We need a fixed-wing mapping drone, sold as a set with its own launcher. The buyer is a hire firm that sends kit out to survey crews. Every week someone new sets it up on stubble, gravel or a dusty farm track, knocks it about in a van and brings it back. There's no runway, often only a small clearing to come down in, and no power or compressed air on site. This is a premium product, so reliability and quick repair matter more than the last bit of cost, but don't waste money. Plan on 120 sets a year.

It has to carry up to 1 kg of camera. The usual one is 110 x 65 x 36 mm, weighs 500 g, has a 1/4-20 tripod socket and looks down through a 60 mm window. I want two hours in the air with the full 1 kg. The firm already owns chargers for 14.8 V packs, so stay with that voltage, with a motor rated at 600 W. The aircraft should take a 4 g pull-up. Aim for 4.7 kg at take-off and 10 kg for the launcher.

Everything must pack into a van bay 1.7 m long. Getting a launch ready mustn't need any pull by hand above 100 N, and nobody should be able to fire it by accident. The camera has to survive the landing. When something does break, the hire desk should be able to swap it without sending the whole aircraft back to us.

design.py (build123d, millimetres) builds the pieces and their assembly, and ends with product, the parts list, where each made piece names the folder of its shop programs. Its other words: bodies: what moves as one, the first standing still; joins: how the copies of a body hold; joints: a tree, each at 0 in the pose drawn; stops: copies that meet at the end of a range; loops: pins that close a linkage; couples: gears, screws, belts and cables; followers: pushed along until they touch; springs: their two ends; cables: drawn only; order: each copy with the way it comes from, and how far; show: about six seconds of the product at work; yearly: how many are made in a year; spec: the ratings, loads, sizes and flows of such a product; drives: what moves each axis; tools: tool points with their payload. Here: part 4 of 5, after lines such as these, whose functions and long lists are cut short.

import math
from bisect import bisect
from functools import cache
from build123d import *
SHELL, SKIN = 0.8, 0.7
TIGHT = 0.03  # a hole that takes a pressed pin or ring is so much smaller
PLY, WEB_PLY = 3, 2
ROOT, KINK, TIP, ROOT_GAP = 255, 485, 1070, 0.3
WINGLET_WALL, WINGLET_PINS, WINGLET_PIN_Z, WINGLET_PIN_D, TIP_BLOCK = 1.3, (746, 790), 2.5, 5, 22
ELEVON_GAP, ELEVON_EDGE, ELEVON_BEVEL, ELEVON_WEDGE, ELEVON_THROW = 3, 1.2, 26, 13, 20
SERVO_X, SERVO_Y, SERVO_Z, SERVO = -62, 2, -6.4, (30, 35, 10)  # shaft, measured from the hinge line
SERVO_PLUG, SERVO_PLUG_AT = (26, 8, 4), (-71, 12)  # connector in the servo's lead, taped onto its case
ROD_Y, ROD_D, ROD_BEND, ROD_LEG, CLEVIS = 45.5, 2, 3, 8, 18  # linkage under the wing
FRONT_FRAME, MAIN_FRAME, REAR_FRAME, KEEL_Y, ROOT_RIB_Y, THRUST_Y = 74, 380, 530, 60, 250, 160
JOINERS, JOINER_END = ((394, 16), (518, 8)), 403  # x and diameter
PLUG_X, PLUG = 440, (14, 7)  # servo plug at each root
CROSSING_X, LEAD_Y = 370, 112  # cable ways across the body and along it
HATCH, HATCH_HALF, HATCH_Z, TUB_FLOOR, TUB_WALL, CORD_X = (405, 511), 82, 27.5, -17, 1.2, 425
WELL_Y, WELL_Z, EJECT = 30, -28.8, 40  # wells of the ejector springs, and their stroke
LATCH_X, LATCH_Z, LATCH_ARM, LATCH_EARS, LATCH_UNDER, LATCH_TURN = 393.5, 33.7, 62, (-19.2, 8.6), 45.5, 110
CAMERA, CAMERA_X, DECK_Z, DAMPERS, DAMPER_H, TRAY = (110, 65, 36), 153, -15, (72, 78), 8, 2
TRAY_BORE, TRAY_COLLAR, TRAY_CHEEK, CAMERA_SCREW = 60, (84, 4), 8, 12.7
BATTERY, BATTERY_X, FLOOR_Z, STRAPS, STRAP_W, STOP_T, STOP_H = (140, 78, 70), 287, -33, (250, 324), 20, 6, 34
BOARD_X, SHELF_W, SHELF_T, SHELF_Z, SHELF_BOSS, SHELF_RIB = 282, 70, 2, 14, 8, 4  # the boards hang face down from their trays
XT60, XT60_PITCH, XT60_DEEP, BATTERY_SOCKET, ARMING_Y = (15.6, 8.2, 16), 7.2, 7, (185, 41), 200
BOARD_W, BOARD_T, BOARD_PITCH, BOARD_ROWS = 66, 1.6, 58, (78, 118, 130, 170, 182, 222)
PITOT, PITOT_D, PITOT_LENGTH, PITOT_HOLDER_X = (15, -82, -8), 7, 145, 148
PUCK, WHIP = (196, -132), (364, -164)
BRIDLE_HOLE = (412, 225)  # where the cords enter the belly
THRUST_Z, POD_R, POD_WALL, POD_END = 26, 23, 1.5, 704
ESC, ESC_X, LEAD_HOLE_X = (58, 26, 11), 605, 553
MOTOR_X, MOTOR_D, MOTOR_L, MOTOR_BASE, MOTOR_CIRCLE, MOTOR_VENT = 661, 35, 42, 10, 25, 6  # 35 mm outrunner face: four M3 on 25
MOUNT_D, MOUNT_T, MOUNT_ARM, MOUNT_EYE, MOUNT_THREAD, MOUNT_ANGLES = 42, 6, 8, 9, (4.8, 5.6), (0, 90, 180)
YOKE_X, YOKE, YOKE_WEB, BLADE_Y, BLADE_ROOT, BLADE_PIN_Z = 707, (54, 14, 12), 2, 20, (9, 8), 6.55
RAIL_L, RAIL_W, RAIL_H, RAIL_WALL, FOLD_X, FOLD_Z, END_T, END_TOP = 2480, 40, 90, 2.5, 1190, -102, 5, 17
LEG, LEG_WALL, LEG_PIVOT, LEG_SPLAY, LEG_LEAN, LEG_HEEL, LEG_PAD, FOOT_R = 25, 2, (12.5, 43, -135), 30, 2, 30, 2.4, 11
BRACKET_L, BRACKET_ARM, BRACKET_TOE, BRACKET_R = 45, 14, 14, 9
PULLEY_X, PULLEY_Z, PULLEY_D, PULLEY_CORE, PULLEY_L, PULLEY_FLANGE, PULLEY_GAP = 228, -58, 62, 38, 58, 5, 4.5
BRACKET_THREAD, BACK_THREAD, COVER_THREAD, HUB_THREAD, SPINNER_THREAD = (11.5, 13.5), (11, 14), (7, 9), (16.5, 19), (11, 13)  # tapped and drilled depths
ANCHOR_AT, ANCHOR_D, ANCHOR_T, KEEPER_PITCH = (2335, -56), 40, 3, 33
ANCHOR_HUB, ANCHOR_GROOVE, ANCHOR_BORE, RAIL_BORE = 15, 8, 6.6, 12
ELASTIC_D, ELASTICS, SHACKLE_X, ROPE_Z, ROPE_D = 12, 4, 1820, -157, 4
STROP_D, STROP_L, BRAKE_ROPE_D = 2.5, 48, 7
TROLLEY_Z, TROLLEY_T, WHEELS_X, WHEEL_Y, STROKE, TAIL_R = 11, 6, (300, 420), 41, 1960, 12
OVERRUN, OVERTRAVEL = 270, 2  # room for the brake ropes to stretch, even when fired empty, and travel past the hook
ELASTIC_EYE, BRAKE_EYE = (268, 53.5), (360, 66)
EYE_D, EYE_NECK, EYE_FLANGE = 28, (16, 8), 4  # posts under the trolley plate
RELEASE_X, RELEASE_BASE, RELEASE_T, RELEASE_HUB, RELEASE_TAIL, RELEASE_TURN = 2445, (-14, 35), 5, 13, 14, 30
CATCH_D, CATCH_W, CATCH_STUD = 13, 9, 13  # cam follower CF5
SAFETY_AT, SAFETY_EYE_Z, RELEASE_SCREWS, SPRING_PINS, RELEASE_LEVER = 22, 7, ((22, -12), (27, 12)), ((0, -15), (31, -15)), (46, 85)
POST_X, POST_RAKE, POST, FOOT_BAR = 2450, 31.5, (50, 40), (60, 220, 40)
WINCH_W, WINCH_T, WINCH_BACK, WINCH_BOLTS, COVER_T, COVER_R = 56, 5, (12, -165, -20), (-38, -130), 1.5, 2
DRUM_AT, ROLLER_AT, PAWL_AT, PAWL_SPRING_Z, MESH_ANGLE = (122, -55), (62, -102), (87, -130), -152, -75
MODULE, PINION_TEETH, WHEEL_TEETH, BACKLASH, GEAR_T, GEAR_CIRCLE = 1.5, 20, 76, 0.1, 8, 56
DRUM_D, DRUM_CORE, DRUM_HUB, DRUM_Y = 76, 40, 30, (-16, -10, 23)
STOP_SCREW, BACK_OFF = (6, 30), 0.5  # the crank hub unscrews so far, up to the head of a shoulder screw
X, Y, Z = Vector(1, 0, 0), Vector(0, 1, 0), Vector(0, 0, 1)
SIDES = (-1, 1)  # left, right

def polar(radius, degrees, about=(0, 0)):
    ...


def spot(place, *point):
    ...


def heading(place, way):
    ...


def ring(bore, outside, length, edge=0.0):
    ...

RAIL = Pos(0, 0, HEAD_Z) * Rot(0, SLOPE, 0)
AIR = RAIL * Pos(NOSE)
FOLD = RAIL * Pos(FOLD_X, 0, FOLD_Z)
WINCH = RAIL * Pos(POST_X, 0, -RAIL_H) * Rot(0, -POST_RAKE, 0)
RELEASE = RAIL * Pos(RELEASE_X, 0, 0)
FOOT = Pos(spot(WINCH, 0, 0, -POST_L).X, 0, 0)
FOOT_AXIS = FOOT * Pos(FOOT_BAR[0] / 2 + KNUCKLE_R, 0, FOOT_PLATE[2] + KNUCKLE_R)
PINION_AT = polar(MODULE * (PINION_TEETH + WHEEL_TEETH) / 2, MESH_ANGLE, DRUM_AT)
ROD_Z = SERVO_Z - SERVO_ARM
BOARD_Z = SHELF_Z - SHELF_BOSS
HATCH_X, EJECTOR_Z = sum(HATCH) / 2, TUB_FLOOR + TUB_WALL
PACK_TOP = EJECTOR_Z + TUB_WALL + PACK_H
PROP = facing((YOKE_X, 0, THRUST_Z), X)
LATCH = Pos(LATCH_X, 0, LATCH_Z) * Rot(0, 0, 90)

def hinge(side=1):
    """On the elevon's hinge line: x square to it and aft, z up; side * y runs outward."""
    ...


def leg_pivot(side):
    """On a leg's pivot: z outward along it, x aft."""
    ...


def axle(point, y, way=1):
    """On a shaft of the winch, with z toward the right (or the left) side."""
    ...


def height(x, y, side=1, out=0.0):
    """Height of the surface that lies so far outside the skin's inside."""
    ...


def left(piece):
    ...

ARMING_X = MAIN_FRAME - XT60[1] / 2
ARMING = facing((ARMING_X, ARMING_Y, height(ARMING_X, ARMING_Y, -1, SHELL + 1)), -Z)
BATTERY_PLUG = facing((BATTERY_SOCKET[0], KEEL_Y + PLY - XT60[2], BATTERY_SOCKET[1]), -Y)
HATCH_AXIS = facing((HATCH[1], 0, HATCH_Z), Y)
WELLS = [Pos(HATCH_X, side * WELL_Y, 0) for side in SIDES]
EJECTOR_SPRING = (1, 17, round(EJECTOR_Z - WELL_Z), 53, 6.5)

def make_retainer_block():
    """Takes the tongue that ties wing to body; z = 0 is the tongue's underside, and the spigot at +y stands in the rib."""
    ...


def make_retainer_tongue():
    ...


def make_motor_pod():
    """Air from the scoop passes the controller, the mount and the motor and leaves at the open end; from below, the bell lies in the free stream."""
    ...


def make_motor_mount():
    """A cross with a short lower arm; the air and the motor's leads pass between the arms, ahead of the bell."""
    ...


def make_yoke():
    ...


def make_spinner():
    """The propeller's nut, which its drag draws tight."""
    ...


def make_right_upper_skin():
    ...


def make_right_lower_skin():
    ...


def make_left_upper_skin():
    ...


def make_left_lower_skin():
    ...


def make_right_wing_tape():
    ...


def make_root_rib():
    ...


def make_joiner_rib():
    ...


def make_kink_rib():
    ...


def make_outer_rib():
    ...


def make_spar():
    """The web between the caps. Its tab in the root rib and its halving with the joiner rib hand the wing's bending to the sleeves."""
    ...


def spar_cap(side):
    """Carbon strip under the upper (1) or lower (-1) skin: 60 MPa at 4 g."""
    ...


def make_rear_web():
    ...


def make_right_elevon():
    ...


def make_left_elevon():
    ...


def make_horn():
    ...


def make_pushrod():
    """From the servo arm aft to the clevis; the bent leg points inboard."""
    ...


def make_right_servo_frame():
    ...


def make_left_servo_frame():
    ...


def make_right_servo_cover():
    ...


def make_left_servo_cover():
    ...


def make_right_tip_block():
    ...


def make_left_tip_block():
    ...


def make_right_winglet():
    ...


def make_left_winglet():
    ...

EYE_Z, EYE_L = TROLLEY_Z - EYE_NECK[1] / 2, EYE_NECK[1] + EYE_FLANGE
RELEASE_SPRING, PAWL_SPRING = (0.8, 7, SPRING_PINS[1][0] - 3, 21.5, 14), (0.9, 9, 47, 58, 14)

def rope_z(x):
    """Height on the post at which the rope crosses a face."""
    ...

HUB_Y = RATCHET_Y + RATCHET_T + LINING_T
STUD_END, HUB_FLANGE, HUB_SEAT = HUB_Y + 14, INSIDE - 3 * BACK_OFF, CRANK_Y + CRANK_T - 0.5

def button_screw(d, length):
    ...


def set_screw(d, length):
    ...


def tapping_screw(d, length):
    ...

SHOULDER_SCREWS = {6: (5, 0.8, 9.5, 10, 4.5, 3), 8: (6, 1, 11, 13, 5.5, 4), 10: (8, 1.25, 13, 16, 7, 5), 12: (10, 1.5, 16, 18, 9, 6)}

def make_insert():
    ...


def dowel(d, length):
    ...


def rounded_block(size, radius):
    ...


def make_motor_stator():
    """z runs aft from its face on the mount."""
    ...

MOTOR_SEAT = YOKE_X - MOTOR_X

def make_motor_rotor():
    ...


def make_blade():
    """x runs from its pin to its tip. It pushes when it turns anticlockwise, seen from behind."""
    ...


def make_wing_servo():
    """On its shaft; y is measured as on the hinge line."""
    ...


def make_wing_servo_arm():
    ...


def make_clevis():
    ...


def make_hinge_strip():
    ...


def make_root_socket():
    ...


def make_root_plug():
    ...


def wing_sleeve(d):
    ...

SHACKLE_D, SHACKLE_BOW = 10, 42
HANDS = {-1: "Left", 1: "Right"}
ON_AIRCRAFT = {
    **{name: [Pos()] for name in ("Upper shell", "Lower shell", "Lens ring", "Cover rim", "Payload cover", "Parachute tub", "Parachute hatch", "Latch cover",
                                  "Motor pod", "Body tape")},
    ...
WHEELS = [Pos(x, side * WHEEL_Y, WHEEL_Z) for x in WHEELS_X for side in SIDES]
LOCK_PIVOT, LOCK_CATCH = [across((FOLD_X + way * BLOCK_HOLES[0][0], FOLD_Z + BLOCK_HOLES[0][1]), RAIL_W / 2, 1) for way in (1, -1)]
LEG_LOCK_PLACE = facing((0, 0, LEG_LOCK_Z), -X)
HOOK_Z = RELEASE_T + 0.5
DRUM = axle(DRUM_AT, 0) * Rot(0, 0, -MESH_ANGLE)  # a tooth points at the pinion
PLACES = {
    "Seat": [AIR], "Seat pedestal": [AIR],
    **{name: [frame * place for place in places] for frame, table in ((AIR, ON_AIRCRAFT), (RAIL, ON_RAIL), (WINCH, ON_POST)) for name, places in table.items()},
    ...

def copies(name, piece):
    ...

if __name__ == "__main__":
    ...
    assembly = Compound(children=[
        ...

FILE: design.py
        *copies("Main joiner", ring(JOINERS[0][1] - 2, JOINERS[0][1], 2 * JOINER_END, 0.6)),  # Main joiner
        *copies("Rear joiner", ring(JOINERS[1][1] - 2, JOINERS[1][1], 2 * JOINER_END, 0.6)),  # Rear joiner
        *copies("Main wing sleeve", wing_sleeve(JOINERS[0][1])),  # Main wing sleeve
        *copies("Rear wing sleeve", wing_sleeve(JOINERS[1][1])),  # Rear wing sleeve
        *copies("Retainer block", make_retainer_block()),  # Retainer block
        *copies("Retainer screw", button_screw(3, 12)),  # Retainer screw
        *copies("Retainer tongue", make_retainer_tongue()),  # Retainer tongue
        *copies("Root socket", make_root_socket()),  # Root socket
        *copies("Root plug", make_root_plug()),  # Root plug
        *copies("Motor pod", make_motor_pod()),  # Motor pod
        *copies("Speed controller", rounded_block(ESC, 2.5)),  # Speed controller
        *copies("Motor mount", make_motor_mount()),  # Motor mount
        *copies("Motor stator", make_motor_stator()),  # Motor stator
        *copies("Motor rotor", make_motor_rotor()),  # Motor rotor
        *copies("Motor screw", button_screw(3, 10)),  # Motor screw
        *copies("Mount screw", button_screw(2.5, 6)),  # Mount screw
        *copies("Yoke", make_yoke()),  # Yoke
        *copies("Spinner", make_spinner()),  # Spinner
        *copies("Blade", make_blade()),  # Blade
        *copies("Blade pin", dowel(3, YOKE[1])),  # Blade pin
        *copies("Left upper skin", make_left_upper_skin()),  # Left upper skin
        *copies("Left lower skin", make_left_lower_skin()),  # Left lower skin
        *copies("Right upper skin", make_right_upper_skin()),  # Right upper skin
        *copies("Right lower skin", make_right_lower_skin()),  # Right lower skin
        *copies("Root rib", make_root_rib()),  # Root rib
        *copies("Joiner rib", make_joiner_rib()),  # Joiner rib
        *copies("Kink rib", make_kink_rib()),  # Kink rib
        *copies("Outer rib", make_outer_rib()),  # Outer rib
        *copies("Spar", make_spar()),  # Spar
        *copies("Upper spar cap", spar_cap(1)),  # Upper spar cap
        *copies("Lower spar cap", spar_cap(-1)),  # Lower spar cap
        *copies("Left wing tape", left(make_right_wing_tape())),  # Left wing tape
        *copies("Right wing tape", make_right_wing_tape()),  # Right wing tape
        *copies("Rear web", make_rear_web()),  # Rear web
        *copies("Left servo frame", make_left_servo_frame()),  # Left servo frame
        *copies("Right servo frame", make_right_servo_frame()),  # Right servo frame
        *copies("Left servo cover", make_left_servo_cover()),  # Left servo cover
        *copies("Right servo cover", make_right_servo_cover()),  # Right servo cover
        *copies("Servo cover screw", tapping_screw(2.2, 6.5)),  # Servo cover screw
        *copies("Wing servo", make_wing_servo()),  # Wing servo
        *copies("Wing servo arm", make_wing_servo_arm()),  # Wing servo arm
        *copies("Wing servo screw", tapping_screw(2.2, 6.5)),  # Wing servo screw
        *copies("Servo connector", rounded_block(SERVO_PLUG, 0.5)),  # Servo connector
        *copies("Pushrod", make_pushrod()),  # Pushrod
        *copies("Rod keeper", ring(ROD_D - 2 * TIGHT, 5, 1.6)),  # Rod keeper
        *copies("Clevis", make_clevis()),  # Clevis
        *copies("Clevis pin", dowel(2, 5)),  # Clevis pin
        *copies("Horn", make_horn()),  # Horn
        *copies("Hinge strip", make_hinge_strip()),  # Hinge strip
        *copies("Left elevon", make_left_elevon()),  # Left elevon
        *copies("Right elevon", make_right_elevon()),  # Right elevon
        *copies("Left tip block", make_left_tip_block()),  # Left tip block
        *copies("Right tip block", make_right_tip_block()),  # Right tip block
        *copies("Left winglet", make_left_winglet()),  # Left winglet
        *copies("Right winglet", make_right_winglet()),  # Right winglet
        *copies("Winglet pin", dowel(WINGLET_PIN_D, 30)),  # Winglet pin
        *copies("Winglet insert", make_insert()),  # Winglet insert
        *copies("Winglet screw", set_screw(3, 5)),  # Winglet screw
    ])


# ---------------------------------------------------------------- Pieces
WHITE, BLACK, ANODISED = "#f1efe7 plastic", "#161616 plastic", "black anodised"
MADE = [
    ("PC", WHITE, "Upper shell, Lower shell, Left upper skin, Left lower skin, Right upper skin, Right lower skin"),
    ("plywood", "birch", "Front frame, Main frame, Rear frame, Keel rib, Body rib, Thrust rib, Floor, Battery stop, Camera deck, Root rib, Joiner rib, Kink rib, Outer rib, "
                         "Spar, Rear web"),
    ("foam", WHITE, "Left elevon, Right elevon"),
    ("PA12", WHITE, "Payload cover, Cover rim, Parachute tub, Parachute hatch, Motor pod, Camera tray, Board tray, Pitot holder, Retainer block, Left servo frame, Right servo frame, "
                    "Left servo cover, Right servo cover, Left tip block, Right tip block, Left winglet, Right winglet, Ejector, Latch cover, Left bay rim, Right bay rim, "
                    "Left bay cover, Right bay cover, Left thrust block, Right thrust block"),
    ("PA12", BLACK, "Latch arm, Lens ring, Seat, Seat pedestal"),
    ("FR4", "green plastic", "Power board"),
    ("aluminium 6061-T6", "aluminium", "Retainer tongue, Motor mount, Pulley spacer, Pulley sleeve, Wheel spacer, Long spacer, Short spacer, Drum, Shaft cap, Brake anchor, Release base"),
    ("aluminium 6061-T6", ANODISED, "Yoke, Spinner, Elastic post, End plate, Hinge block, Head bracket, Axle cap, Trolley plate, Foot plate, Winch back, Winch side, "
                                    "Crank arm"),
    ("aluminium 6063-T6", ANODISED, "Front rail, Rear rail, Post, Foot bar, Leg"),
    ("aluminium 5052-H32", ANODISED, "Winch cover"),
    ("aluminium 7075-T6", "aluminium", "Gear wheel, Leg lock"),
    ("stainless steel 304", "stainless steel", "Middle lock, Pushrod, Release spring, Pawl spring, Ejector spring"),
    ("stainless steel 303", "stainless steel", "Trolley wheel, Pulley axle, Drum shaft, Pinion shaft, Crank hub, Winch pin"),
    ("steel C45", "zinc steel", "Release hook, Ratchet, Pawl"),
    ("phosphor bronze", "nickel", "Winch bush"),
    ("acetal (POM)", BLACK, "Pulley, Rope roller, Crank grip, Leg pad"),
    ("phenolic laminate", "brown plastic", "Brake lining, Horn"),
    ("rubber", "#b3221c rubber", "Rubber pad"),
]
# Screws in tapped metal, the spinner and the plain nuts go on with medium thread locker; the crank hub's thread is greased and runs free.
STANDARD = {
    "ISO7380 M2.5x6": "Mount screw", "ISO7380 M3x5": "Tray screw", "ISO7380 M3x6": "Winch cover screw", "ISO7380 M3x12": "Retainer screw",
    "ISO7380 M3x10": "Keeper screw, Motor screw", "ISO7380 M4x8": "Bar screw", "ISO10642 M4x8": "Plate screw", "ISO4032 M4": "Bar nut, Plate nut", "ISO7380 M8x14": "Winch bolt",
    "ISO7380 M5x12": "Seat screw, Side screw", "ISO7380 M5x14": "Gear screw", "ISO7380 M5x16": "Pin screw",
    "ISO7380 M6x12": "Bracket screw, Block screw", "ISO7380 M6x16": "Axle screw", "ISO7380 M8x40": "Wheel screw", "ISO7380 M6x70": "Anchor screw", "ISO7380 M8x16": "Post screw",
    "ISO10642 M4x10": "Cap screw", "ISO10642 M5x16": "Base screw", "ISO4026 M3x5": "Winglet screw", "ISO7045 M2x5": "Latch arm screw",
    "TAPPING 2.2x6.5": "Latch servo screw, Latch cover screw, Bay screw, Servo cover screw, Wing servo screw", "TAPPING 2.9x9.5": "Board screw",
    "ISO4032 M3": "Damper nut", "ISO7040 M5": "Catch nut, Base nut", "ISO7040 M6": "Fold nut, Anchor nut", "ISO7040 M8": "Wheel nut",
    "ISO4035 M12": "Crank nut", "ISO7089 M12": "Crank washer, Leg washer", "DIN137 M10": "Leg lock wave washer",
    "ISO4032 M6": "Release nut", "ISO4035 M8": "Grip nut", "ISO7089 M6": "Fold washer", "DIN137 M8": "Wave washer", "INSERT M3x4": "Cover insert, Winglet insert",
    "ISO2338 2x5": "Clevis pin", "ISO2338 2x32": "Hatch pin", "ISO2338 5x10": "Release stop", "ISO2338 3x14": "Blade pin",
    "ISO2338 5x30": "Winglet pin",
    "BEARING 608-2RS": "Wheel bearing inner ring, Wheel bearing outer ring", "BEARING 6001-2RS": "Pulley bearing inner ring, Pulley bearing outer ring",
}


def thread(male, d, pitch, start, end):
    return {"male": male, "d": d, "pitch": pitch, "from": list(start), "to": list(end)}


def unit(name, material, finish, grams, *threads, **more):
    return {"bought": name, "material": material, "finish": finish, "grams": grams, **({"threads": list(threads)} if threads else {}), **more}


def shoulder_unit(d, length, grams):
    m, pitch, run = SHOULDER_SCREWS[d][:3]
    return unit(f"shoulder screw {d} x {length}, M{m}, ISO 7379, 12.9", "alloy steel", "blackened steel", grams, thread(True, m, pitch, (0, 0, 0), (0, 0, -run)))


MOTOR_NAME = "brushless outrunner motor 3542, 700 KV, 14.8 V, 600 W, 45 A peak, with flatted propeller driver"
WING_SERVO_NAME = "digital wing servo 10 mm, metal gears, 6 V, 0.5 N m"
LATCH_SERVO_NAME = "micro servo, metal gears, 6 V, 0.22 N m"
HINGE_NAME, PLUG_NAME = "butt hinge 40 x 44, stainless", "wing root connector, 3 poles, keyed, 5 A"
CATCH_NAME = "cam follower CF5, sealed needle bearing 13 x 9, stud M5, 1400 N static"
CARBON = "carbon fibre"
UNITS = {
    "Motor stator": unit(MOTOR_NAME, "aluminium", "copper", 95, *[thread(False, 3, 0.5, (*polar(MOTOR_CIRCLE / 2, 90 * k), 0), (*polar(MOTOR_CIRCLE / 2, 90 * k), 5)) for k in range(4)]),
    "Motor rotor": unit(MOTOR_NAME, "steel", "blackened steel", 65, thread(True, 5, 0.8, (0, 0, MOTOR_SEAT + YOKE[2] - 2), (0, 0, MOTOR_SEAT + YOKE[2] + 9))),
    "Blade": unit("folding pusher propeller blade 13 x 8, root 8, bore 3", CARBON, BLACK, 9),
    "Speed controller": unit("brushless speed controller 60 A, 4S, with brake", "aluminium", BLACK, 48),
    "Battery": unit("lithium-ion pouch battery 4S 14.8 V 24 Ah, with protection and thermistor", "lithium polymer", "#27456e plastic", 1500),
    "Power socket": unit("XT60 socket, 60 A", "PA6", "#e0b81c plastic", 4), "Battery plug": unit("XT60 plug, 60 A", "PA6", "#e0b81c plastic", 3.5),
    "Arming plug": unit("XT60 arming plug with wire loop, 60 A", "PA6", "#c8281e plastic", 5),
    "Cover screw": unit("knurled thumb screw M3 x 6, low, head 12 x 2.5", "PA6", WHITE, 0.4, thread(True, 3, 0.5, (0, 0, 0), (0, 0, -6))),
    **{name: unit("carbon strip 10 x 1 x 890, pultruded", CARBON, BLACK, 14) for name in ("Upper spar cap", "Lower spar cap")},
    **{name: unit("glass tape 20 x 0.25, laid in epoxy", "fabric", WHITE, 7, flexible=True) for name in ("Body tape", "Left wing tape", "Right wing tape")},
    "Battery strap": unit("hook and loop strap 20 mm", "webbing", BLACK, 5, flexible=True),
    "Camera": unit("mapping camera 42 megapixels with 35 mm lens, 5 V", "magnesium", BLACK, 500,
                   thread(False, 6.35, 1.27, (0, -CAMERA[1] / 2, CAMERA[2] / 2), (0, 7 - CAMERA[1] / 2, CAMERA[2] / 2))),
    "Camera screw": unit("tripod screw 1/4-20 x 12.7, button head", "stainless steel", "stainless steel", 4.5, thread(True, 6.35, 1.27, (0, 0, 0), (0, 0, -CAMERA_SCREW))),
    "Damper": unit("vibration mount 8 x 8, M3 male and female", "silicone", "#202020 rubber", 1, thread(True, 3, 0.5, (0, 0, 0), (0, 0, -6)),
                   thread(False, 3, 0.5, (0, 0, DAMPER_H), (0, 0, DAMPER_H - 4))),
    "Lens window": unit("coated glass window 60 x 2", "glass", "clear", 14),
    "Window gasket": unit("self-adhesive gasket 60 x 53 x 0.5", "silicone", "#202020 rubber", 0.4),
    "Parachute": unit("parachute 1.7 m with pilot chute, packed in its bag", "fabric", "#d8541e fabric", 200),
    "Latch servo": unit(LATCH_SERVO_NAME, "ABS", BLACK, 12),
    "Latch servo output": unit(LATCH_SERVO_NAME, "brass", "brass", 1, thread(False, 2, 0.4, (0, 0, 13.8), (0, 0, 9))),
    "Wing servo": unit(WING_SERVO_NAME, "aluminium", BLACK, 24), "Wing servo arm": unit(WING_SERVO_NAME, "aluminium", "aluminium", 2),
    "Rod keeper": unit("push-on rod keeper 2 mm", "PA6", BLACK, 0.1),
    "Servo connector": unit("servo lead connector, 3 poles, plug and socket", "PA6", BLACK, 1.5),
    "Clevis": unit("clevis M2", "steel", "zinc steel", 1.5, thread(False, 2, 0.4, (-CLEVIS, 0, 0), (9 - CLEVIS, 0, 0))),
    "Hinge strip": unit("aramid hinge tape 0.2 x 15", "fabric", WHITE, 2, flexible=True),
    "Autopilot": unit("autopilot module with inertial, air speed and pressure sensors, 5 V 0.4 A", "FR4", "green plastic", 34),
    "Survey receiver": unit("multi-frequency satellite receiver with logger, 5 V 0.4 A", "FR4", "green plastic", 26),
    "Radio": unit("radio modem 868 MHz, 5 V 0.8 A", "FR4", "green plastic", 22),
    "Pitot": unit("pitot-static probe 7 x 150", CARBON, BLACK, 8),
    "Survey antenna": unit("satellite helix antenna", "ABS", "#4a4230 paint", 22),
    "Radio whip": unit("whip aerial 868 MHz", "TPE", "#6d6a62 plastic", 5),
    "Main sleeve": unit("carbon tube 18 x 16.1 x 500", CARBON, BLACK, 39), "Rear sleeve": unit("carbon tube 10 x 8.1 x 500", CARBON, BLACK, 21),
    "Main joiner": unit("carbon tube 16 x 14 x 806", CARBON, BLACK, 58), "Rear joiner": unit("carbon tube 8 x 6 x 806", CARBON, BLACK, 27),
    "Main wing sleeve": unit("carbon sleeve 18 x 16.1 x 150, closed", CARBON, BLACK, 12), "Rear wing sleeve": unit("carbon sleeve 10 x 8.1 x 150, closed", CARBON, BLACK, 6),
    "Root socket": unit(PLUG_NAME + ", socket", "PA6", "#2f7d3b plastic", 1.5), "Root plug": unit(PLUG_NAME + ", plug", "PA6", "#2f7d3b plastic", 1.5),
    "Bar plug": unit("tube plug 60 x 40", "LDPE", BLACK, 12), "Leg foot": unit("domed tube plug 25 x 25", "TPE", BLACK, 7),
    "Fixed leaf": unit(HINGE_NAME, "stainless steel", "stainless steel", 15), "Moving leaf": unit(HINGE_NAME, "stainless steel", "stainless steel", 12),
    "Buffer": unit("rubber buffer 15 x 15, M4", "rubber", "#202020 rubber", 5, thread(True, 4, 0.7, (0, 0, 0), (0, 0, -END_T))),
    "Shackle": unit("U-shackle 10 mm, wide, with countersunk pin", "stainless steel", "stainless steel", 145),
    "Fold pin": shoulder_unit(8, 35, 21), "Lock screw": shoulder_unit(8, 6, 10), "Release screw": shoulder_unit(8, 6, 10),
    "Leg screw": shoulder_unit(12, 30, 52), "Leg lock screw": shoulder_unit(10, 10, 21), "Grip screw": shoulder_unit(10, 80, 64), "Stop screw": shoulder_unit(*STOP_SCREW, 11),
    "Catch screw": unit(CATCH_NAME, "hardened steel", "steel", 6, thread(True, 5, 0.8, (0, 0, -5.5), (0, 0, -CATCH_STUD))), "Catch roller": unit(CATCH_NAME, "hardened steel", "steel", 4),
    "Leg stop": unit("hardened dowel pin 8 x 30, ISO 8734", "hardened steel", "steel", 12),
    "Leg lock shim": unit("shim washer 10 x 20 x 1.2", "stainless steel", "stainless steel", 2.2), "Release shim": unit("shim ring 8 x 14 x 0.5, DIN 988", "steel", "steel", 0.4),
    "Hook anchor": unit("grooved pin with neck 3 x 12, DIN 1469", "steel", "zinc steel", 0.6), "Base anchor": unit("grooved pin with neck 3 x 18, DIN 1469", "steel", "zinc steel", 1),
    "Pin washer": unit("large washer M5, ISO 7093", "stainless steel", "stainless steel", 1.5),
    "Safety pin": unit("ball-lock pin 8 x 15 with push button", "stainless steel", "stainless steel", 24),
}
PLANNED_THREADS = {
    "Pinion shaft": [thread(True, 10, 1.5, (0, 0, HUB_Y + 2.5), (0, 0, STUD_END))],
    "Crank hub": [thread(False, 10, 1.5, (0, 0, HUB_Y), (0, 0, HUB_Y + HUB_THREAD[0]))],
}


def listed(names):
    return names.split(", ")


def each(names):
    """All copies of the pieces named."""
    return [f"{name}-{k + 1}" for name in listed(names) for k in range(len(PLACES[name]))]


def part(names, number, parts=2):
    """The copies that belong to one of several like units; the first is on the left."""
    runs = [each(name) for name in listed(names)]
    return [copy for run in runs for copy in run[(number - 1) * len(run) // parts:number * len(run) // parts]]


def place_of(copy):
    name, number = copy.rsplit("-", 1)
    return PLACES[name][int(number) - 1]


def xyz(vector):
    return [round(v, 5) for v in vector]


def point(place, *at):
    return xyz(spot(place, *(at or (0, 0, 0))))


def way(place, direction):
    return xyz(heading(place, Vector(direction).normalized()))


PAIRS = [(side, number, HANDS[side], HANDS[side].lower()) for side, number in zip(SIDES, (1, 2))]

# ---------------------------------------------------------------- Bodies and joins
BODIES = {
    "foot plate": each("Foot plate, Moving leaf, Plate screw, Plate nut"),
    "front rail": each("Front rail, End plate, Buffer, Head bracket, Bracket screw, Leg screw, Leg washer, Leg pad, Leg stop, Leg lock screw, Leg lock wave washer, "
                       "Leg lock shim, Pulley axle, Pulley spacer, Pulley sleeve, Pulley bearing inner ring, Axle cap, Axle screw")
    + part("Hinge block, Block screw, Rubber pad", 1) + ["Lock screw-2"],
    "middle lock": each("Middle lock"), "leg lock": each("Leg lock"),
    "trolley": each("Trolley plate, Elastic post, Post screw, Wheel bearing inner ring, Wheel spacer, Wheel screw, Wheel nut, Seat screw, Catch screw, "
                    "Catch nut, Seat, Seat pedestal"),
    "catch roller": each("Catch roller"),
    **{f"wheel {k}": part("Trolley wheel, Wheel bearing outer ring", k, 4) for k in (1, 2, 3, 4)},
    "release hook": each("Release hook, Hook anchor"), "safety pin": each("Safety pin"), "shackle": each("Shackle"),
    "crank": each("Pinion shaft, Crank hub, Stop screw, Brake lining, Crank arm, Crank washer, Crank nut, Grip screw, Grip nut") + part("Shaft cap, Cap screw", 1, 3),
    "grip": each("Crank grip"), "ratchet": each("Ratchet"), "pawl": each("Pawl"), "rope roller": each("Rope roller"),
    "drum": each("Drum, Drum shaft, Gear wheel, Gear screw") + each("Shaft cap")[1:] + each("Cap screw")[1:],
    "propeller": each("Motor rotor, Yoke, Spinner, Blade pin"), "latch": each("Latch servo output, Latch arm, Latch arm screw"), "hatch": each("Parachute hatch"),
    "ejector": each("Ejector"), "parachute": each("Parachute"), "arming plug": each("Arming plug"),
}
for side, n, Hand, hand in PAIRS:
    BODIES |= {f"{hand} leg": part("Leg, Leg foot", n), f"{hand} pulley": part("Pulley, Pulley bearing outer ring", n), f"{hand} blade": part("Blade", n),
               f"{hand} elevon": [f"{Hand} elevon-1", f"Horn-{n}"], f"{hand} servo arm": part("Wing servo arm", n),
               f"{hand} pushrod": part("Pushrod, Rod keeper, Clevis, Clevis pin", n)}
MOVING = {copy for body in BODIES.values() for copy in body}
BODIES = {"rear rail": [copy for name in PLACES if name not in ON_AIRCRAFT for copy in each(name) if copy not in MOVING],
          "aircraft": [copy for name in ON_AIRCRAFT for copy in each(name) if copy not in MOVING], **BODIES}


def joined(how, copies_, *hosts):
    return [[copy, host, how] for copy in copies_ for host in hosts]


def matched(how, copies_, hosts):
    return [[copy, host, how] for copy, host in zip(copies_, hosts)]


JOINS = [
    ["Post-1", "Rear rail-1", "weld"], ["Foot bar-1", "Post-1", "weld"], ["End plate-1", "Front rail-1", "weld"],
    *joined("press", each("Bar plug"), "Foot bar-1"), *matched("press", each("Leg foot"), each("Leg")), *joined("press", each("Leg stop"), "Head bracket-1"),
    *joined("glue", part("Rubber pad", 1), "Front rail-1"), *joined("glue", part("Rubber pad", 2), "Rear rail-1"),
    *joined("press", each("Release stop, Base anchor"), "Release base-1"), ["Hook anchor-1", "Release hook-1", "press"],
    *[j for k in (1, 2, 3, 4) for j in joined("press", part("Wheel bearing outer ring", k, 4), f"Trolley wheel-{k}")],
    ["Drum shaft-1", "Drum-1", "press"], ["Seat pedestal-1", "Seat-1", "glue"],
    *joined("glue", each("Front frame, Main frame, Rear frame, Keel rib, Body rib, Thrust rib, Left thrust block, Right thrust block, Body tape"), "Lower shell-1", "Upper shell-1"),
    ["Upper shell-1", "Lower shell-1", "glue"], *joined("glue", each("Keel rib"), "Front frame-1", "Main frame-1"), *joined("glue", each("Body rib"), "Main frame-1", "Rear frame-1"),
    *joined("glue", each("Thrust rib"), "Rear frame-1"), *matched("glue", each("Left thrust block, Right thrust block"), each("Thrust rib")),
    *joined("glue", each("Left bay rim, Right bay rim"), "Lower shell-1"), *matched("glue", each("Power socket"), ["Keel rib-2", "Main frame-1"]),
    ["Parachute tub-1", "Main frame-1", "glue"],
    ["Battery plug-1", "Power socket-1", "press"],  # pushed in by hand; its split pins grip
    *joined("glue", each("Floor, Camera deck"), *each("Keel rib")), *joined("glue", each("Battery stop"), "Floor-1", *each("Keel rib")),
    *joined("glue", each("Main sleeve, Rear sleeve"), *each("Body rib")),
    *joined("glue", each("Cover rim, Parachute tub, Motor pod, Survey antenna, Radio whip"), "Upper shell-1"),
    ["Lens ring-1", "Lower shell-1", "glue"], *joined("glue", each("Lens ring, Lens window"), "Window gasket-1"),
    ["Pitot holder-1", "Keel rib-1", "glue"], ["Pitot-1", "Pitot holder-1", "glue"], ["Hatch pin-1", "Parachute tub-1", "glue"],
    ["Speed controller-1", "Motor pod-1", "glue"],  # double-sided foam tape, which peels off
    ["Cover insert-1", "Cover rim-1", "press"],  # melted in, as are the winglet inserts
    *joined("tie", each("Battery strap"), "Battery-1", "Floor-1"), *joined("press", each("Blade pin"), "Yoke-1"),
    ["Latch arm-1", "Latch servo output-1", "press"],  # on the servo's spline, under its screw
]
for side, n, Hand, hand in PAIRS:
    skins = f"{Hand} upper skin-1", f"{Hand} lower skin-1"
    JOINS += [
        *joined("press", part("Pulley bearing outer ring", n), f"Pulley-{n}"), *joined("press", part("Winch bush", n), f"Winch side-{n}"),
        *joined("glue", part("Root rib, Joiner rib, Kink rib, Outer rib, Rear web", n) + each(f"{Hand} servo frame, {Hand} tip block, {Hand} wing tape"), *skins),
        [*skins, "glue"], *matched("glue", part("Upper spar cap, Lower spar cap", n), skins), *joined("glue", part("Keel rib, Body rib", n), f"Board tray-{n}"),
        *joined("glue", part("Upper spar cap, Lower spar cap, Root rib, Joiner rib, Kink rib, Outer rib", n), f"Spar-{n}"),
        *joined("glue", part("Main wing sleeve, Rear wing sleeve", n), f"Root rib-{n}", f"Joiner rib-{n}"),
        *joined("glue", part("Root socket", n) + [f"Retainer block-{n}"], f"Body rib-{n}"), *joined("glue", [f"Retainer block-{n + 2}", f"Root plug-{n}"], f"Root rib-{n}"),
        *matched("glue", part("Winglet pin", n), each(f"{Hand} winglet, {Hand} tip block")),
        *matched("press", part("Winglet insert", n), each(f"{Hand} tip block, {Hand} winglet")),
        [f"Hinge strip-{n}", f"Rear web-{n}", "glue"], [f"Hinge strip-{n}", f"{Hand} elevon-1", "glue"], [f"Horn-{n}", f"{Hand} elevon-1", "glue"],
        [f"Rod keeper-{n}", f"Pushrod-{n}", "press"], [f"Clevis pin-{n}", f"Clevis-{n}", "press"],
        [f"Servo connector-{n}", f"Wing servo-{n}", "glue"],  # foam tape, which peels off
    ]

# ---------------------------------------------------------------- Joints
FOLD_TURN, LEG_TURN, MIDDLE_LOCK_TURN, FOOT_TURN, HATCH_TURN, UNPLUG = 178.01, 90 + LEG_LEAN, 25.3, 69.7, 135.7, 20
# The trolley is latched and pinned with the elastics off the open ends of the pulleys; they are then lifted on one by one, at about 70 N each.
# Two polyamide brake ropes, 34 N/mm together, come taut as drawn and take the trolley's 230 J in 116 of the overrun, or 828 J in 221 if it is fired empty, which is forbidden; they need no setting
PULL, PAY_OUT, WIND_UP, ARREST = 700, -1330, 450, 116  # newtons in all the wound elastics; the shackle's travel forward and aft; the ropes' stretch
ROPE_RATE = math.pi * (DRUM_CORE + ROPE_D) / 360  # the rope lies in two layers and the first is taken
CRANK_RATE = ROPE_RATE * PINION_TEETH / WHEEL_TEETH
PAID_OUT, WOUND = [int(run / CRANK_RATE / 45) * 45 for run in (PAY_OUT, WIND_UP)]  # degrees of the crank, in whole teeth of the ratchet


def joint(name, on, place, axis, limits=None, kind="hinge", **more):
    return {"name": name, "type": kind, "on": on, "moves": name, "at": point(place), "axis": way(place, axis), **({"range": list(limits)} if limits else {}), **more}


JOINTS = [
    joint("foot plate", "rear rail", FOOT_AXIS, -Y, (0, FOOT_TURN), holds_by="hand"),
    joint("middle lock", "rear rail", RAIL * LOCK_PIVOT, Z, (0, MIDDLE_LOCK_TURN), holds_by=["Wave washer-1", "Middle lock-1"]),
    joint("front rail", "rear rail", FOLD, -Y, (0, FOLD_TURN), lifted=True, holds_by=["Middle lock-1", "Lock screw-2"],
          after={"middle lock": MIDDLE_LOCK_TURN, "leg lock": 90, "left leg": LEG_TURN, "right leg": LEG_TURN}),
    joint("leg lock", "front rail", RAIL * LEG_LOCK_PLACE, Z, holds_by=["Leg lock wave washer-1", "Leg lock-1"]),
    joint("safety pin", "rear rail", place_of("Safety pin-1"), Z, (0, 30), "slide", comes_out=True, holds_by=["Rear rail-1", "Safety pin-1"]),
    joint("release hook", "rear rail", RELEASE, -Z, (0, RELEASE_TURN), after={"safety pin": 30}),
    joint("trolley", "front rail", RAIL * Pos(WHEELS_X[0], 0, 0), X, (-OVERRUN, STROKE + OVERTRAVEL), "slide", holds_by="load", after={"safety pin": 30, "release hook": RELEASE_TURN}),
    joint("catch roller", "trolley", place_of("Catch roller-1"), Z),
    *[joint(f"wheel {k + 1}", "trolley", RAIL * place, Z) for k, place in enumerate(WHEELS)],
    joint("crank", "rear rail", WINCH * axle(PINION_AT, 0), -Z, holds_by=["Brake lining-2", "Ratchet-1"]),
    joint("ratchet", "rear rail", WINCH * axle(PINION_AT, 0), -Z, holds_by=["Pawl-1", "Ratchet-1"]),
    joint("grip", "crank", place_of("Crank grip-1"), Z),
    joint("drum", "rear rail", WINCH * DRUM, Z),
    joint("pawl", "rear rail", WINCH * axle(PAWL_AT, 0), Z, (0, 12)),
    joint("rope roller", "rear rail", place_of("Rope roller-1"), Z),
    # It hangs between rope and elastics; drawn taut it rises, turns flat under the rail and slides over the ramps of the hinge blocks
    joint("shackle", "rear rail", place_of("Shackle-1"), X, (PAY_OUT, WIND_UP), "slide", holds_by="load"),
    joint("aircraft", "trolley", AIR * Pos(MAIN_FRAME, 0, 0), -X, (0, 900), "slide", loose=True),
    joint("propeller", "aircraft", AIR * PROP, Z),
    joint("latch", "aircraft", AIR * LATCH, Z, (0, LATCH_TURN)),
    joint("hatch", "aircraft", AIR * HATCH_AXIS, Z, (0, HATCH_TURN), holds_by="load", after={"latch": LATCH_TURN}),
    # The ejector's springs push the pack and, through it, the hatch into the airflow; the pilot chute then draws the canopy from its bag
    joint("ejector", "aircraft", place_of("Parachute-1"), Z, (0, EJECT), "slide", comes_out=True, after={"latch": LATCH_TURN, "hatch": HATCH_TURN}),
    joint("parachute", "ejector", place_of("Parachute-1"), Z, (0, 200), "slide", loose=True, after={"latch": LATCH_TURN, "hatch": HATCH_TURN}),
    joint("arming plug", "aircraft", place_of("Arming plug-1"), Z, (0, UNPLUG), "slide", comes_out=True, holds_by=["Power socket-2", "Arming plug-1"]),
]
STOPS = [{"joint": "trolley", "at": -OVERRUN, "between": ["Trolley plate-1", "Buffer-1"]}, {"joint": "trolley", "at": STROKE + OVERTRAVEL, "between": ["Catch roller-1", "Release base-1"]},
         {"joint": "front rail", "at": 0, "between": ["Front rail-1", "Rear rail-1"]}, {"joint": "middle lock", "at": 0, "between": ["Middle lock-1", "Lock screw-2"]},
         *[{"joint": name, "at": at, "between": [a, b]} for name, at, a, b in (
             ("front rail", FOLD_TURN, "Head bracket-1", "Rear rail-1"), ("middle lock", MIDDLE_LOCK_TURN, "Middle lock-1", "Block screw-6"),
             ("foot plate", FOOT_TURN, "Foot plate-1", "Winch side-1"), ("hatch", HATCH_TURN, "Parachute hatch-1", "Motor pod-1"))],
         *[{"joint": "release hook", "at": at, "between": ["Release hook-1", f"Release stop-{k}"]} for at, k in ((0, 1), (RELEASE_TURN, 2))]]
LOOPS = []
DRIVES = [{"joint": "propeller", "by": ["Motor stator-1", "Motor rotor-1"], "rated": 0.53, "peak": 0.59, "speed": 8000 * 6},
          {"joint": "latch", "by": ["Latch servo-1", "Latch servo output-1"], "rated": 0.1, "peak": 0.22, "speed": 500}]
for side, n, Hand, hand in PAIRS:
    line = AIR * hinge(side)
    JOINTS += [
        joint(f"{hand} leg", "front rail", RAIL * leg_pivot(side), Z * -side, (0, LEG_TURN), lifted=True, after={"leg lock": 90}, holds_by=["Leg lock-1", f"Leg-{n}"]),
        joint(f"{hand} pulley", "front rail", place_of(f"Pulley-{n}"), Z * side),
        joint(f"{hand} blade", "propeller", place_of(f"Blade-{n}"), Z, (0, 90), holds_by="load"),
        joint(f"{hand} elevon", "aircraft", line, -Y, (-ELEVON_THROW, ELEVON_THROW), flexes=f"Hinge strip-{n}"),
        joint(f"{hand} servo arm", "aircraft", line * Pos(SERVO_X, side * ROD_Y, SERVO_Z), -Y, (-30, 30)),
        joint(f"{hand} pushrod", f"{hand} servo arm", line * Pos(SERVO_X, side * ROD_Y, ROD_Z), Y, (-35, 35)),
    ]
    STOPS += [{"joint": f"{hand} leg", "at": at, "between": [f"Leg-{n}", f"Leg stop-{n}"]} for at in (0, LEG_TURN)]
    STOPS += [{"joint": f"{hand} blade", "at": 90, "between": [f"Blade-{n}", "Yoke-1"]}]
    LOOPS += [{"between": [f"{hand} pushrod", f"{hand} elevon"], "at": point(line, 0, side * ROD_Y, ROD_Z), "axis": way(line, Y)}]
    DRIVES += [{"joint": f"{hand} elevon", "by": [f"Wing servo-{n}", f"Wing servo arm-{n}"], "rated": 0.3, "peak": 0.65, "speed": 290}]
COUPLES = [{"follows": "drum", "drive": "crank", "ratio": PINION_TEETH / WHEEL_TEETH, "between": ["Gear wheel-1", "Pinion shaft-1"]},
           {"follows": "shackle", "drive": "drum", "ratio": ROPE_RATE, "cable": True},
           *[{"follows": f"wheel {k}", "drive": "trolley", "between": [f"Trolley wheel-{k}", "Front rail-1"], "friction": True} for k in (1, 2, 3, 4)]]
SPRINGS = [{"copy": "Release spring-1", "from": ["release hook", point(place_of("Release spring-1"))], "to": ["rear rail", point(place_of("Release spring-1"), 0, 0, RELEASE_SPRING[2])]},
           {"copy": "Pawl spring-1", "from": ["rear rail", point(place_of("Pawl spring-1"))], "to": ["pawl", point(place_of("Pawl spring-1"), 0, 0, PAWL_SPRING[2])]},
           *[{"copy": copy, "from": ["aircraft", point(place_of(copy))], "to": ["ejector", point(place_of(copy), 0, 0, EJECTOR_SPRING[2])]} for copy in each("Ejector spring")]]

# ---------------------------------------------------------------- Cords and wiring
def cable(d, finish, *runs, leaves=()):
    """Each run is a body, a frame and points in that frame; leaves gives the directions at the first points."""
    stops = [(body, spot(frame, *p)) for body, frame, *points in runs for p in points]
    ways = [(stops[min(k + 1, len(stops) - 1)][1] - stops[max(k - 1, 0)][1]).normalized() for k in range(len(stops))]
    ways[:len(leaves)] = leaves
    return {"d": d, "finish": finish, "through": [[body, xyz(at), xyz(direction)] for (body, at), direction in zip(stops, ways)]}


def lead(d, finish, *points, side=1):
    return cable(d, finish, ("aircraft", AIR, *[(x, side * y, z) for x, y, z in points]))


def servo_lead(*points, side=1):
    """Three cores, one above the other."""
    return [lead(CORE, finish, *[(x, y, z + k * CORE) for x, y, z in points], side=side) for k, finish in ((-1, "brown rubber"), (0, RED), (1, "orange rubber"))]


def round_about(centre, radius, y, *angles):
    return [(polar(radius, a, centre)[0], y, polar(radius, a, centre)[1]) for a in angles]


def eye(centre, radius, way):
    """Points round a post, for a closed eye that is pulled forward (-1) or aft (1)."""
    return [polar(radius, 90 + 90 * way + a, centre) for a in (-115, -60, 0, 60, 115)]


ELASTIC_R = (PULLEY_CORE + ELASTIC_D) / 2
ELASTIC_ON = 130  # where the elastics run onto the pulleys, as drawn
PLUG_AT = polar(STROP_L, ELASTIC_ON + 85, (ELASTIC_EYE[0], EYE_Z))


def elastic_y(side, k):
    return side * (RAIL_W / 2 + PULLEY_GAP + PULLEY_FLANGE + (k + 0.5) * ELASTIC_D)


def elastic_end(side, k, along=0):
    x, z = polar(along, ELASTIC_ON + 95, PLUG_AT)
    return x, elastic_y(side, k), z


def elastic(side, k):
    return cable(ELASTIC_D, "#b8221c rubber", ("trolley", RAIL, elastic_end(side, k), elastic_end(side, k, 12)),
                 ("front rail", RAIL, *round_about((PULLEY_X, PULLEY_Z), ELASTIC_R, elastic_y(side, k), ELASTIC_ON, 155, 180, 225, 266)),
                 ("shackle", RAIL, (SHACKLE_X, side * (SHACKLE_D + ELASTIC_D) / 2, ROPE_Z + (k - (ELASTICS - 1) / 2) * ELASTIC_D)))


def binding(side, k):
    """The wire seizing that holds the strop's plug in the end of a tube."""
    return cable(ELASTIC_D + 0.6, "brass", ("trolley", RAIL, elastic_end(side, k, 8), elastic_end(side, k, 10)))


def strop(side, k):
    """Wire rope from the plug of one tube, through a ferrule, round the post and back to the plug of the next."""
    x, y, z = ELASTIC_EYE[0], side * ELASTIC_EYE[1], EYE_Z + (k - 1) * 0.6 * STROP_D
    ferrule = (x - EYE_D / 2 - 6, y + side * (k - 1) * STROP_D, z - 2)
    loop = [(*p, z) for p in eye((x, y), (EYE_NECK[0] + STROP_D) / 2, -1)][::side]
    return cable(STROP_D, "stainless steel", ("trolley", RAIL, elastic_end(side, k), ferrule, *loop, ferrule, elastic_end(side, k + 1)))


def brake_rope(side):
    """With a spliced eye at each end."""
    (x, y), groove = BRAKE_EYE, side * (RAIL_W + ANCHOR_GROOVE) / 2
    near, far = (x + 32, side * y, EYE_Z), (ANCHOR_AT[0] - 50, groove, ANCHOR_AT[1])
    on_post = [(*p, EYE_Z) for p in eye((x, side * y), (EYE_NECK[0] + BRAKE_ROPE_D) / 2, 1)]
    on_anchor = [(a, groove, b) for a, b in eye(ANCHOR_AT, (ANCHOR_HUB + BRAKE_ROPE_D) / 2, -1)]
    runs = [("trolley", RAIL, near, *on_post, near)], [("trolley", RAIL, near), ("rear rail", RAIL, far)], [("rear rail", RAIL, far, *on_anchor, far)]
    return [cable(BRAKE_ROPE_D, "#1c1c1c fabric", *run) for run in runs]


def bridle(side):
    above = [(x, y, height(x, y, 1, SHELL + 2.2)) for x, y in ((420, 96), (418, 122), (437, 160), (502, 208), (545, 229), (585, 243))]
    below = [(x, y, height(x, y, -1, SHELL + 2.2)) for x, y in ((585, 240), (520, 232), (470, 227), (434, BRIDLE_HOLE[1]))]
    run = [(CORD_X - 1, 76, 31), *above, (606, 245, 5), (611, 244, 0), (606, 243, -5), *below, (*BRIDLE_HOLE, -15), (JOINERS[0][0] + 9, BRIDLE_HOLE[1], -7)]
    return cable(4, "#c8281e fabric", ("parachute", AIR, (CORD_X, side * 66, PACK_TOP)), ("aircraft", AIR, *[(x, side * y, z) for x, y, z in run]))


def way_to_pod(dy):
    """Through the main and rear frames, under the rear joiner and up into the motor pod."""
    return [(MAIN_FRAME, LEAD_Y + dy, 13), (JOINERS[0][0] + 8, LEAD_Y + dy, 13.5), (470, LEAD_Y - 4 + dy, -1), (JOINERS[1][0], LEAD_Y - 10 + dy, -8), (REAR_FRAME + PLY, LEAD_Y - 13 + dy, -6),
            (LEAD_HOLE_X - 4 + dy, 72, -3), (LEAD_HOLE_X - 2 + dy, 28, 2), (LEAD_HOLE_X + dy / 2, 7 + dy, 18), (562, 5 + dy, 29), (ESC_X - ESC[0] / 2, 5 + dy, THRUST_Z + ESC[2] / 2)]


def crossing(dx, dz):
    """From the right bay to the left, behind the battery."""
    return [(CROSSING_X + dx, y, 12 + dz) for y in (KEEL_Y + 14, KEEL_Y, -KEEL_Y, -KEEL_Y - 14)]


def battery_leads(finish, dx):
    """The pack's own lead, looped over the camera to its plug, and the lead from the socket to the power board."""
    (x, z), front, board = BATTERY_SOCKET, BATTERY_X - BATTERY[0] / 2, BOARD_X + dx
    to_plug = (front, -22 + dx, z - 4.5), (x + 20, -21 + dx, z - 2), (x + 3 + dx, -6 + dx / 2, z), (x + dx, 18, z), (x + dx, BATTERY_PLUG.position.Y - XT60[2] / 2, z)
    to_board = ((x + dx, KEEL_Y + PLY, z), (x + 2 + dx, 78, z - 5), (205 + dx, 125, 14), (232 + dx, 185, 3), (262, 216 - dx, XT60_Z + dx), (board, 198, XT60_Z + dx / 2),
                (board, BOARD_ROWS[3] + 3, XT60_Z))
    return lead(4, finish, *to_plug), lead(4, finish, *to_board)


def to_root(side):
    return [(MAIN_FRAME, side * 190, 13), (JOINERS[0][0] + 8, side * 194, 12.5), (PLUG_X - 8, side * 212, 4), (PLUG_X, side * (ROOT - 24), 0), (PLUG_X, side * (ROOT - 12), 0)]

def phase(k):
    """From the controller between two arms of the mount to the motor's base, which stands still."""
    y, z = polar(MOTOR_D / 2 + 1.8, 45 + 11 * k)
    return lead(3.4, RED if k else "black rubber", (ESC_X + ESC[0] / 2, 4 - 5 * k, THRUST_Z + 8), *[(x, y, THRUST_Z + z) for x in (MOTOR_X - MOUNT_T, MOTOR_X + 3)])


RED, SIGNAL, CORE = "red rubber", "#404040 rubber", 1.2
POWER_Y, PAD_Z, XT60_Z, POLE = (BOARD_ROWS[0] + BOARD_ROWS[3]) / 2, BOARD_Z - BOARD_T, BOARD_Z - BOARD_T - 4.2, XT60_PITCH / 2
RAIL_PLUGS, MOTOR_PLUG_Y = {"servos": (29, 16), "avionics": (29, 31), "camera": (-29, 31)}, -12  # on the power board
SERVO_OUT, AVIONICS_OUT, CAMERA_OUT = [(BOARD_X + x, POWER_Y - y, PAD_Z - 6) for x, y in RAIL_PLUGS.values()]
MOTOR_OUT_X, MOTOR_OUT_Y, ARMING_TOP = BOARD_X + BOARD_W / 2, POWER_Y - MOTOR_PLUG_Y, ARMING.position.Z + XT60[2]
PILOT_AFT, PILOT_FORE, PILOT_Y, PLUG_Z = BOARD_X + 31, BOARD_X - 31, -(BOARD_ROWS[0] + BOARD_ROWS[1]) / 2, PAD_Z - 2.5
RECEIVER_Y, RADIO_Y = -(BOARD_ROWS[2] + BOARD_ROWS[3]) / 2, -(BOARD_ROWS[4] + BOARD_ROWS[5]) / 2
CAMERA_PORT = CAMERA_X + CAMERA[0] / 2 - 12

# Supply rails
#   14.8 V, 45 A peak: battery, XT60 under the cover, 12 AWG pair, XT60, shunt on the power board, XT60, 12 AWG pair with the arming plug in its red core,
#     60 A speed controller, three phases, motor (sensorless, braked by its controller).
#   6 V, 3 A: first converter of the power board, servo rail of the autopilot, three-core leads to both wing servos (through the root plugs) and to the latch servo.
#   5 V, 3 A: second converter, autopilot (with the current and voltage signals), from there the survey receiver and the radio; a lead of its own to the camera.
# Signals: autopilot to speed controller and camera trigger; exposure pulse from camera to survey receiver; coaxial leads to both aerials; hose from the pitot.
# Stop: the arming plug under the right shoulder cuts the motor from outside, and goes in last before the release is pulled; the autopilot stops the motor
#   before the latch opens; the battery's plug, just under the cover, cuts everything.
# Each signal lead, and each supply lead to the avionics and the camera, is drawn as one core, without its plugs
CABLES = [
    *[make(side, k) for make in (elastic, binding) for side in SIDES for k in range(ELASTICS)],
    *[strop(side, k) for side in SIDES for k in range(0, ELASTICS, 2)],
    cable(ROPE_D, "#8d8f86 fabric", ("shackle", RAIL, (SHACKLE_X + SHACKLE_BOW + SHACKLE_D / 2, 0, ROPE_Z)),
          ("rear rail", WINCH, *[(x, 0, rope_z(x)) for x in (-POST[0] / 2, POST[0] / 2 + WINCH_BACK[0])], *round_about(ROLLER_AT, 10 + ROPE_D / 2, 0, -105, -65, -25),
           *round_about(DRUM_AT, (DRUM_CORE + ROPE_D) / 2, 0, 154, 110)), ("drum", WINCH, *round_about(DRUM_AT, (DRUM_CORE + ROPE_D) / 2, 0, 70))),
    *[run for side in SIDES for run in brake_rope(side)],
    *[cable(1.2, "white fabric", ("aircraft", AIR * place, (0, 0, WELL_Z), *[(*polar(5.5, 90 * k), WELL_Z + 2 + k) for k in range(6)]), ("ejector", AIR * place, (0, 0, EJECTOR_Z - 4)))
      for place in WELLS],  # keeper cords of the ejector
    cable(3, "#1c1c1c fabric", ("release hook", RELEASE, (*polar(*RELEASE_LEVER), HOOK_Z)), ("rear rail", RELEASE, (8, 48, -40), (30, 50, -170))),  # release lanyard
    cable(5, "#1f5fb0 fabric", ("safety pin", RELEASE, (SAFETY_AT + 7, 0, HOOK_Z + RELEASE_T + 7), (SAFETY_AT + 24, -14, 14), (SAFETY_AT + 28, -44, -14)),
          ("rear rail", FOOT, (-30, -58, 230), (-22, -72, 125), (-42, -78, 70), (-20, -84, 47), (22, -84, 52), (16, -78, 92), (-14, -74, 122))),  # tether of the safety pin
    cable(9, "#2a1614 fabric", ("front rail", RAIL, *[(x, -12, z) for x, z in ((BRACKET_L + 5, -100), (54, -120), (76, -132), (97, -120), (101, -RAIL_H - 5))])),  # carrying loop
    *[bridle(side) for side in SIDES],
    *[run for finish, k in ((RED, -1), ("black rubber", 1)) for run in battery_leads(finish, k * POLE)],
    lead(4, "black rubber", (MOTOR_OUT_X, MOTOR_OUT_Y + POLE, XT60_Z), (335, MOTOR_OUT_Y + POLE - 1, 3), (358, 122, 11), *way_to_pod(-POLE)),
    lead(4, RED, (MOTOR_OUT_X, MOTOR_OUT_Y - POLE, XT60_Z), (334, MOTOR_OUT_Y - POLE + 1, -3), (351, 148, -3), (363, 172, 10), (ARMING_X - 3, ARMING_Y - 10, 10),
         (ARMING_X, ARMING_Y - POLE, ARMING_TOP)),
    lead(4, RED, (ARMING_X, ARMING_Y + POLE, ARMING_TOP), (ARMING_X + 2, ARMING_Y + POLE, 6), (JOINERS[0][0] - 4, ARMING_Y + POLE, 15), (412, ARMING_Y - 6, 16), (440, 150, 8),
         (462, LEAD_Y + 10, 1), *way_to_pod(POLE)[3:]),
    *[phase(k) for k in (-1, 0, 1)],
    lead(2.5, RED, SERVO_OUT, (322, 108, -10), (342, 106, 2), (360, 96, 15), *crossing(2, 2), (350, -88, 8), (PILOT_AFT, PILOT_Y + 11, PLUG_Z)),
    lead(3, SIGNAL, AVIONICS_OUT, (322, 93, -11), (342, 92, 1), (357, 88, 13), *crossing(-2.5, 2), (354, -92, 8), (PILOT_AFT, PILOT_Y + 7, PLUG_Z)),
    lead(2.5, RED, CAMERA_OUT, (240, 93, -10), (220, 92, 2), (CAMERA_PORT + 4, 82, 15), (CAMERA_PORT, KEEL_Y, 17), (CAMERA_PORT, CAMERA[1] / 2, 18)),
    *servo_lead((PILOT_AFT, PILOT_Y + 3, PLUG_Z), (352, -95, 4), *crossing(-2, -2.5)[::-1], (366, 120, 2), (366, 168, 10), *to_root(1)),
    *servo_lead((PILOT_AFT, PILOT_Y - 11, PLUG_Z), (340, -120, 6), (362, -170, 12), *to_root(-1)),
    *[core for side in SIDES for core in servo_lead((PLUG_X, ROOT + 8, 0), (PLUG_X + 3, 340, 0), (PLUG_X + 6, JOINER_END - 1.5, 0), (PLUG_X + 29, KINK - 8, 1), (PLUG_X + 31, KINK + 6, 1),
           *[tuple(spot(hinge(), *p)) for p in ((-64, -15, -5), (-55, -5, -2), (-51, 4, 0.3), (-53, 11, 0.6), (-58, 12, 0.6))], side=side)],
    *[core for side in SIDES for core in servo_lead(
        *[tuple(spot(hinge(), *p)) for p in ((-80, 2, -6.4), (-82, -4, -6), (-88, -5, -4), (-91, 1, -1.5), (-90, 9, 0.5), (-84, 12, 0.6))], side=side)],  # from servo to connector
    *servo_lead((PILOT_AFT, PILOT_Y - 1, PLUG_Z), (356, -97, 6), (CROSSING_X + 2.5, -KEEL_Y - 14, 9.5), (CROSSING_X + 2.5, -KEEL_Y, 9.5), (CROSSING_X + 2.5, -44, 17),
         (MAIN_FRAME + 1.5, -31, 22), (388, -42, 19), (389, -58, 18), (396, -66, 18), (402, -56, 19), (LATCH_X + 2, -30, 22), (LATCH_X, -16.7, 22)),  # slack to lift the servo out
    lead(2, SIGNAL, (PILOT_AFT, -PILOT_Y + 6, PLUG_Z), (345, LEAD_Y - 4, 8), *way_to_pod(0), side=-1),
    lead(2, SIGNAL, (PILOT_FORE, PILOT_Y - 2, PLUG_Z), (226, -95, 10), (CAMERA_PORT + 4, -78, 17), (CAMERA_PORT + 2, -KEEL_Y, 18), (CAMERA_PORT + 2, -CAMERA[1] / 2, 18)),
    lead(2, SIGNAL, (BOARD_X - 17, RECEIVER_Y + 12, PLUG_Z), (244, -137, 0), (222, -118, 8), (CAMERA_PORT, -92, 16), (CAMERA_PORT - 4, -KEEL_Y, 18), (CAMERA_PORT - 4, -CAMERA[1] / 2, 18)),
    lead(2.5, SIGNAL, (BOARD_X + 8, PILOT_Y - 15, PLUG_Z), (BOARD_X + 8, RECEIVER_Y + 17, PLUG_Z)),
    lead(2.5, SIGNAL, (PILOT_FORE, PILOT_Y - 10, PLUG_Z), (240, -120, 3), (238, -170, 3), (244, RADIO_Y + 4, 3), (BOARD_X - 25, RADIO_Y, PLUG_Z)),
    lead(2.5, "black rubber", (BOARD_X - 30.5, RECEIVER_Y, PAD_Z - 4), (220, -144, 5), (PUCK[0] + 3, PUCK[1] - 1, 15), (*PUCK, height(*PUCK, 1, SHELL))),
    lead(2.5, "black rubber", (BOARD_X + 30.5, RADIO_Y, PAD_Z - 4), (342, -192, 3), (WHIP[0] - 3, WHIP[1] - 4, 13), (*WHIP, height(*WHIP, 1, SHELL))),
    lead(3.5, "clear", (PITOT[0] + PITOT_LENGTH + 5, *PITOT[1:]), (205, -83, -3), (240, -86, -4), (BOARD_X - 20, PILOT_Y + 10, PAD_Z - 7)),  # pitot hose
]

# ---------------------------------------------------------------- Order of assembly
def put(copies_, frame=None, direction=Z, travel=60):
    return [{"put": [copy], **({"from": way(frame, direction), "travel": travel} if frame else {})} for copy in copies_]


def along_own(copies_, travel=30, direction=Z):
    """Each copy comes along its own axis; those that come the same way go in one step."""
    steps = {}
    for copy in copies_:
        steps.setdefault(tuple(way(place_of(copy), direction)), []).append(copy)
    return [{"put": names, "from": list(start), "travel": travel} for start, names in steps.items()]


def group(name, *runs):
    return [{"group": name, "steps": [step for run in runs for step in run]}]


def by_path(copy, frame, *moves, **more):
    return [{"put": [copy], "path": [xyz(heading(frame, move)) for move in moves], **more}]


def with_bearings(name, wheel, kind, spacer, first):
    """A wheel takes a bearing from one end, then the spacer and a bearing from the other."""
    rings = [[f"{kind} {ring_} ring-{k}" for ring_ in ("inner", "outer")] for k in (first, first + 1)]
    steps = [{"put": names, "from": way(place_of(wheel), direction), "travel": 70} for names, direction in ((rings[0], -Z), ([spacer], Z), (rings[1], Z))]
    return group(name, put([wheel]), steps)


def wing(side, n, Hand, hand):
    line, out = AIR * hinge(side), Y * side
    return group(
        f"{hand} wing", put(each(f"{Hand} lower skin")), put(each(f"{Hand} wing tape") + part("Lower spar cap, Spar, Rear web, Joiner rib, Kink rib, Outer rib, Upper spar cap", n), AIR),
        put([f"Root rib-{n}"], AIR, -out), put([f"Retainer block-{n + 2}"], AIR, out, 10),
        put(part("Main wing sleeve, Rear wing sleeve, Root plug", n), AIR, -out, 170), put(each(f"{Hand} servo frame, {Hand} tip block, {Hand} upper skin"), AIR),
        [{"put": part("Wing servo, Wing servo arm", n), "from": way(AIR, Z), "travel": 60}], along_own(part("Wing servo screw", n)), put([f"Servo connector-{n}"], AIR),
        put(each(f"{Hand} servo cover"), AIR), along_own(part("Servo cover screw", n)),
        group(f"{hand} pushrod", put([f"Pushrod-{n}"]), put([f"Clevis-{n}"], line, X)), put([f"@{hand} pushrod"], line, out, 12), put([f"Rod keeper-{n}"], line, -out, 8),
        put([f"Hinge strip-{n}"], line, X),
        group(f"{hand} elevon", put(each(f"{Hand} elevon")), put([f"Horn-{n}"], line, -Z)), put([f"@{hand} elevon"], line, X), put([f"Clevis pin-{n}"], line, out, 10),
        put([f"Winglet pin-{2 * n}"], AIR, out),
        group(f"{hand} winglet", put(each(f"{Hand} winglet")), put([f"Winglet pin-{2 * n - 1}"], AIR, -out)), put([f"@{hand} winglet"], AIR, out), along_own(part("Winglet insert", n), 15), along_own(part("Winglet screw", n), 15))


SKELETON_ORDER = group(
    "skeleton", put(["Keel rib-1"]), group("battery floor", put(each("Floor")), put(each("Battery stop"), AIR)),
    group("camera deck", put(each("Camera deck")), along_own(each("Damper")), along_own(each("Damper nut"))), put(["@battery floor", "@camera deck", "Keel rib-2"], AIR, Y),
    put(each("Front frame"), AIR, -X), put(each("Main frame"), AIR, X), put(["Board tray-1", "Body rib-1"], AIR, -Y),
    group("rear frame", put(each("Rear frame")), put(each("Thrust rib, Left thrust block, Right thrust block"), AIR, X)), put(["@rear frame", "Board tray-2", "Body rib-2"], AIR, Y),
    put(each("Main sleeve, Rear sleeve"), AIR, -Y, 520), *[by_path(f"Retainer block-{n}", AIR, (0, -10 * side, 0), (0, 0, 60)) for side, n, *_ in PAIRS],
    along_own(each("Root socket")), put(["Power socket-1"], AIR, Y), put(["Power socket-2", "Pitot holder-1"], AIR))
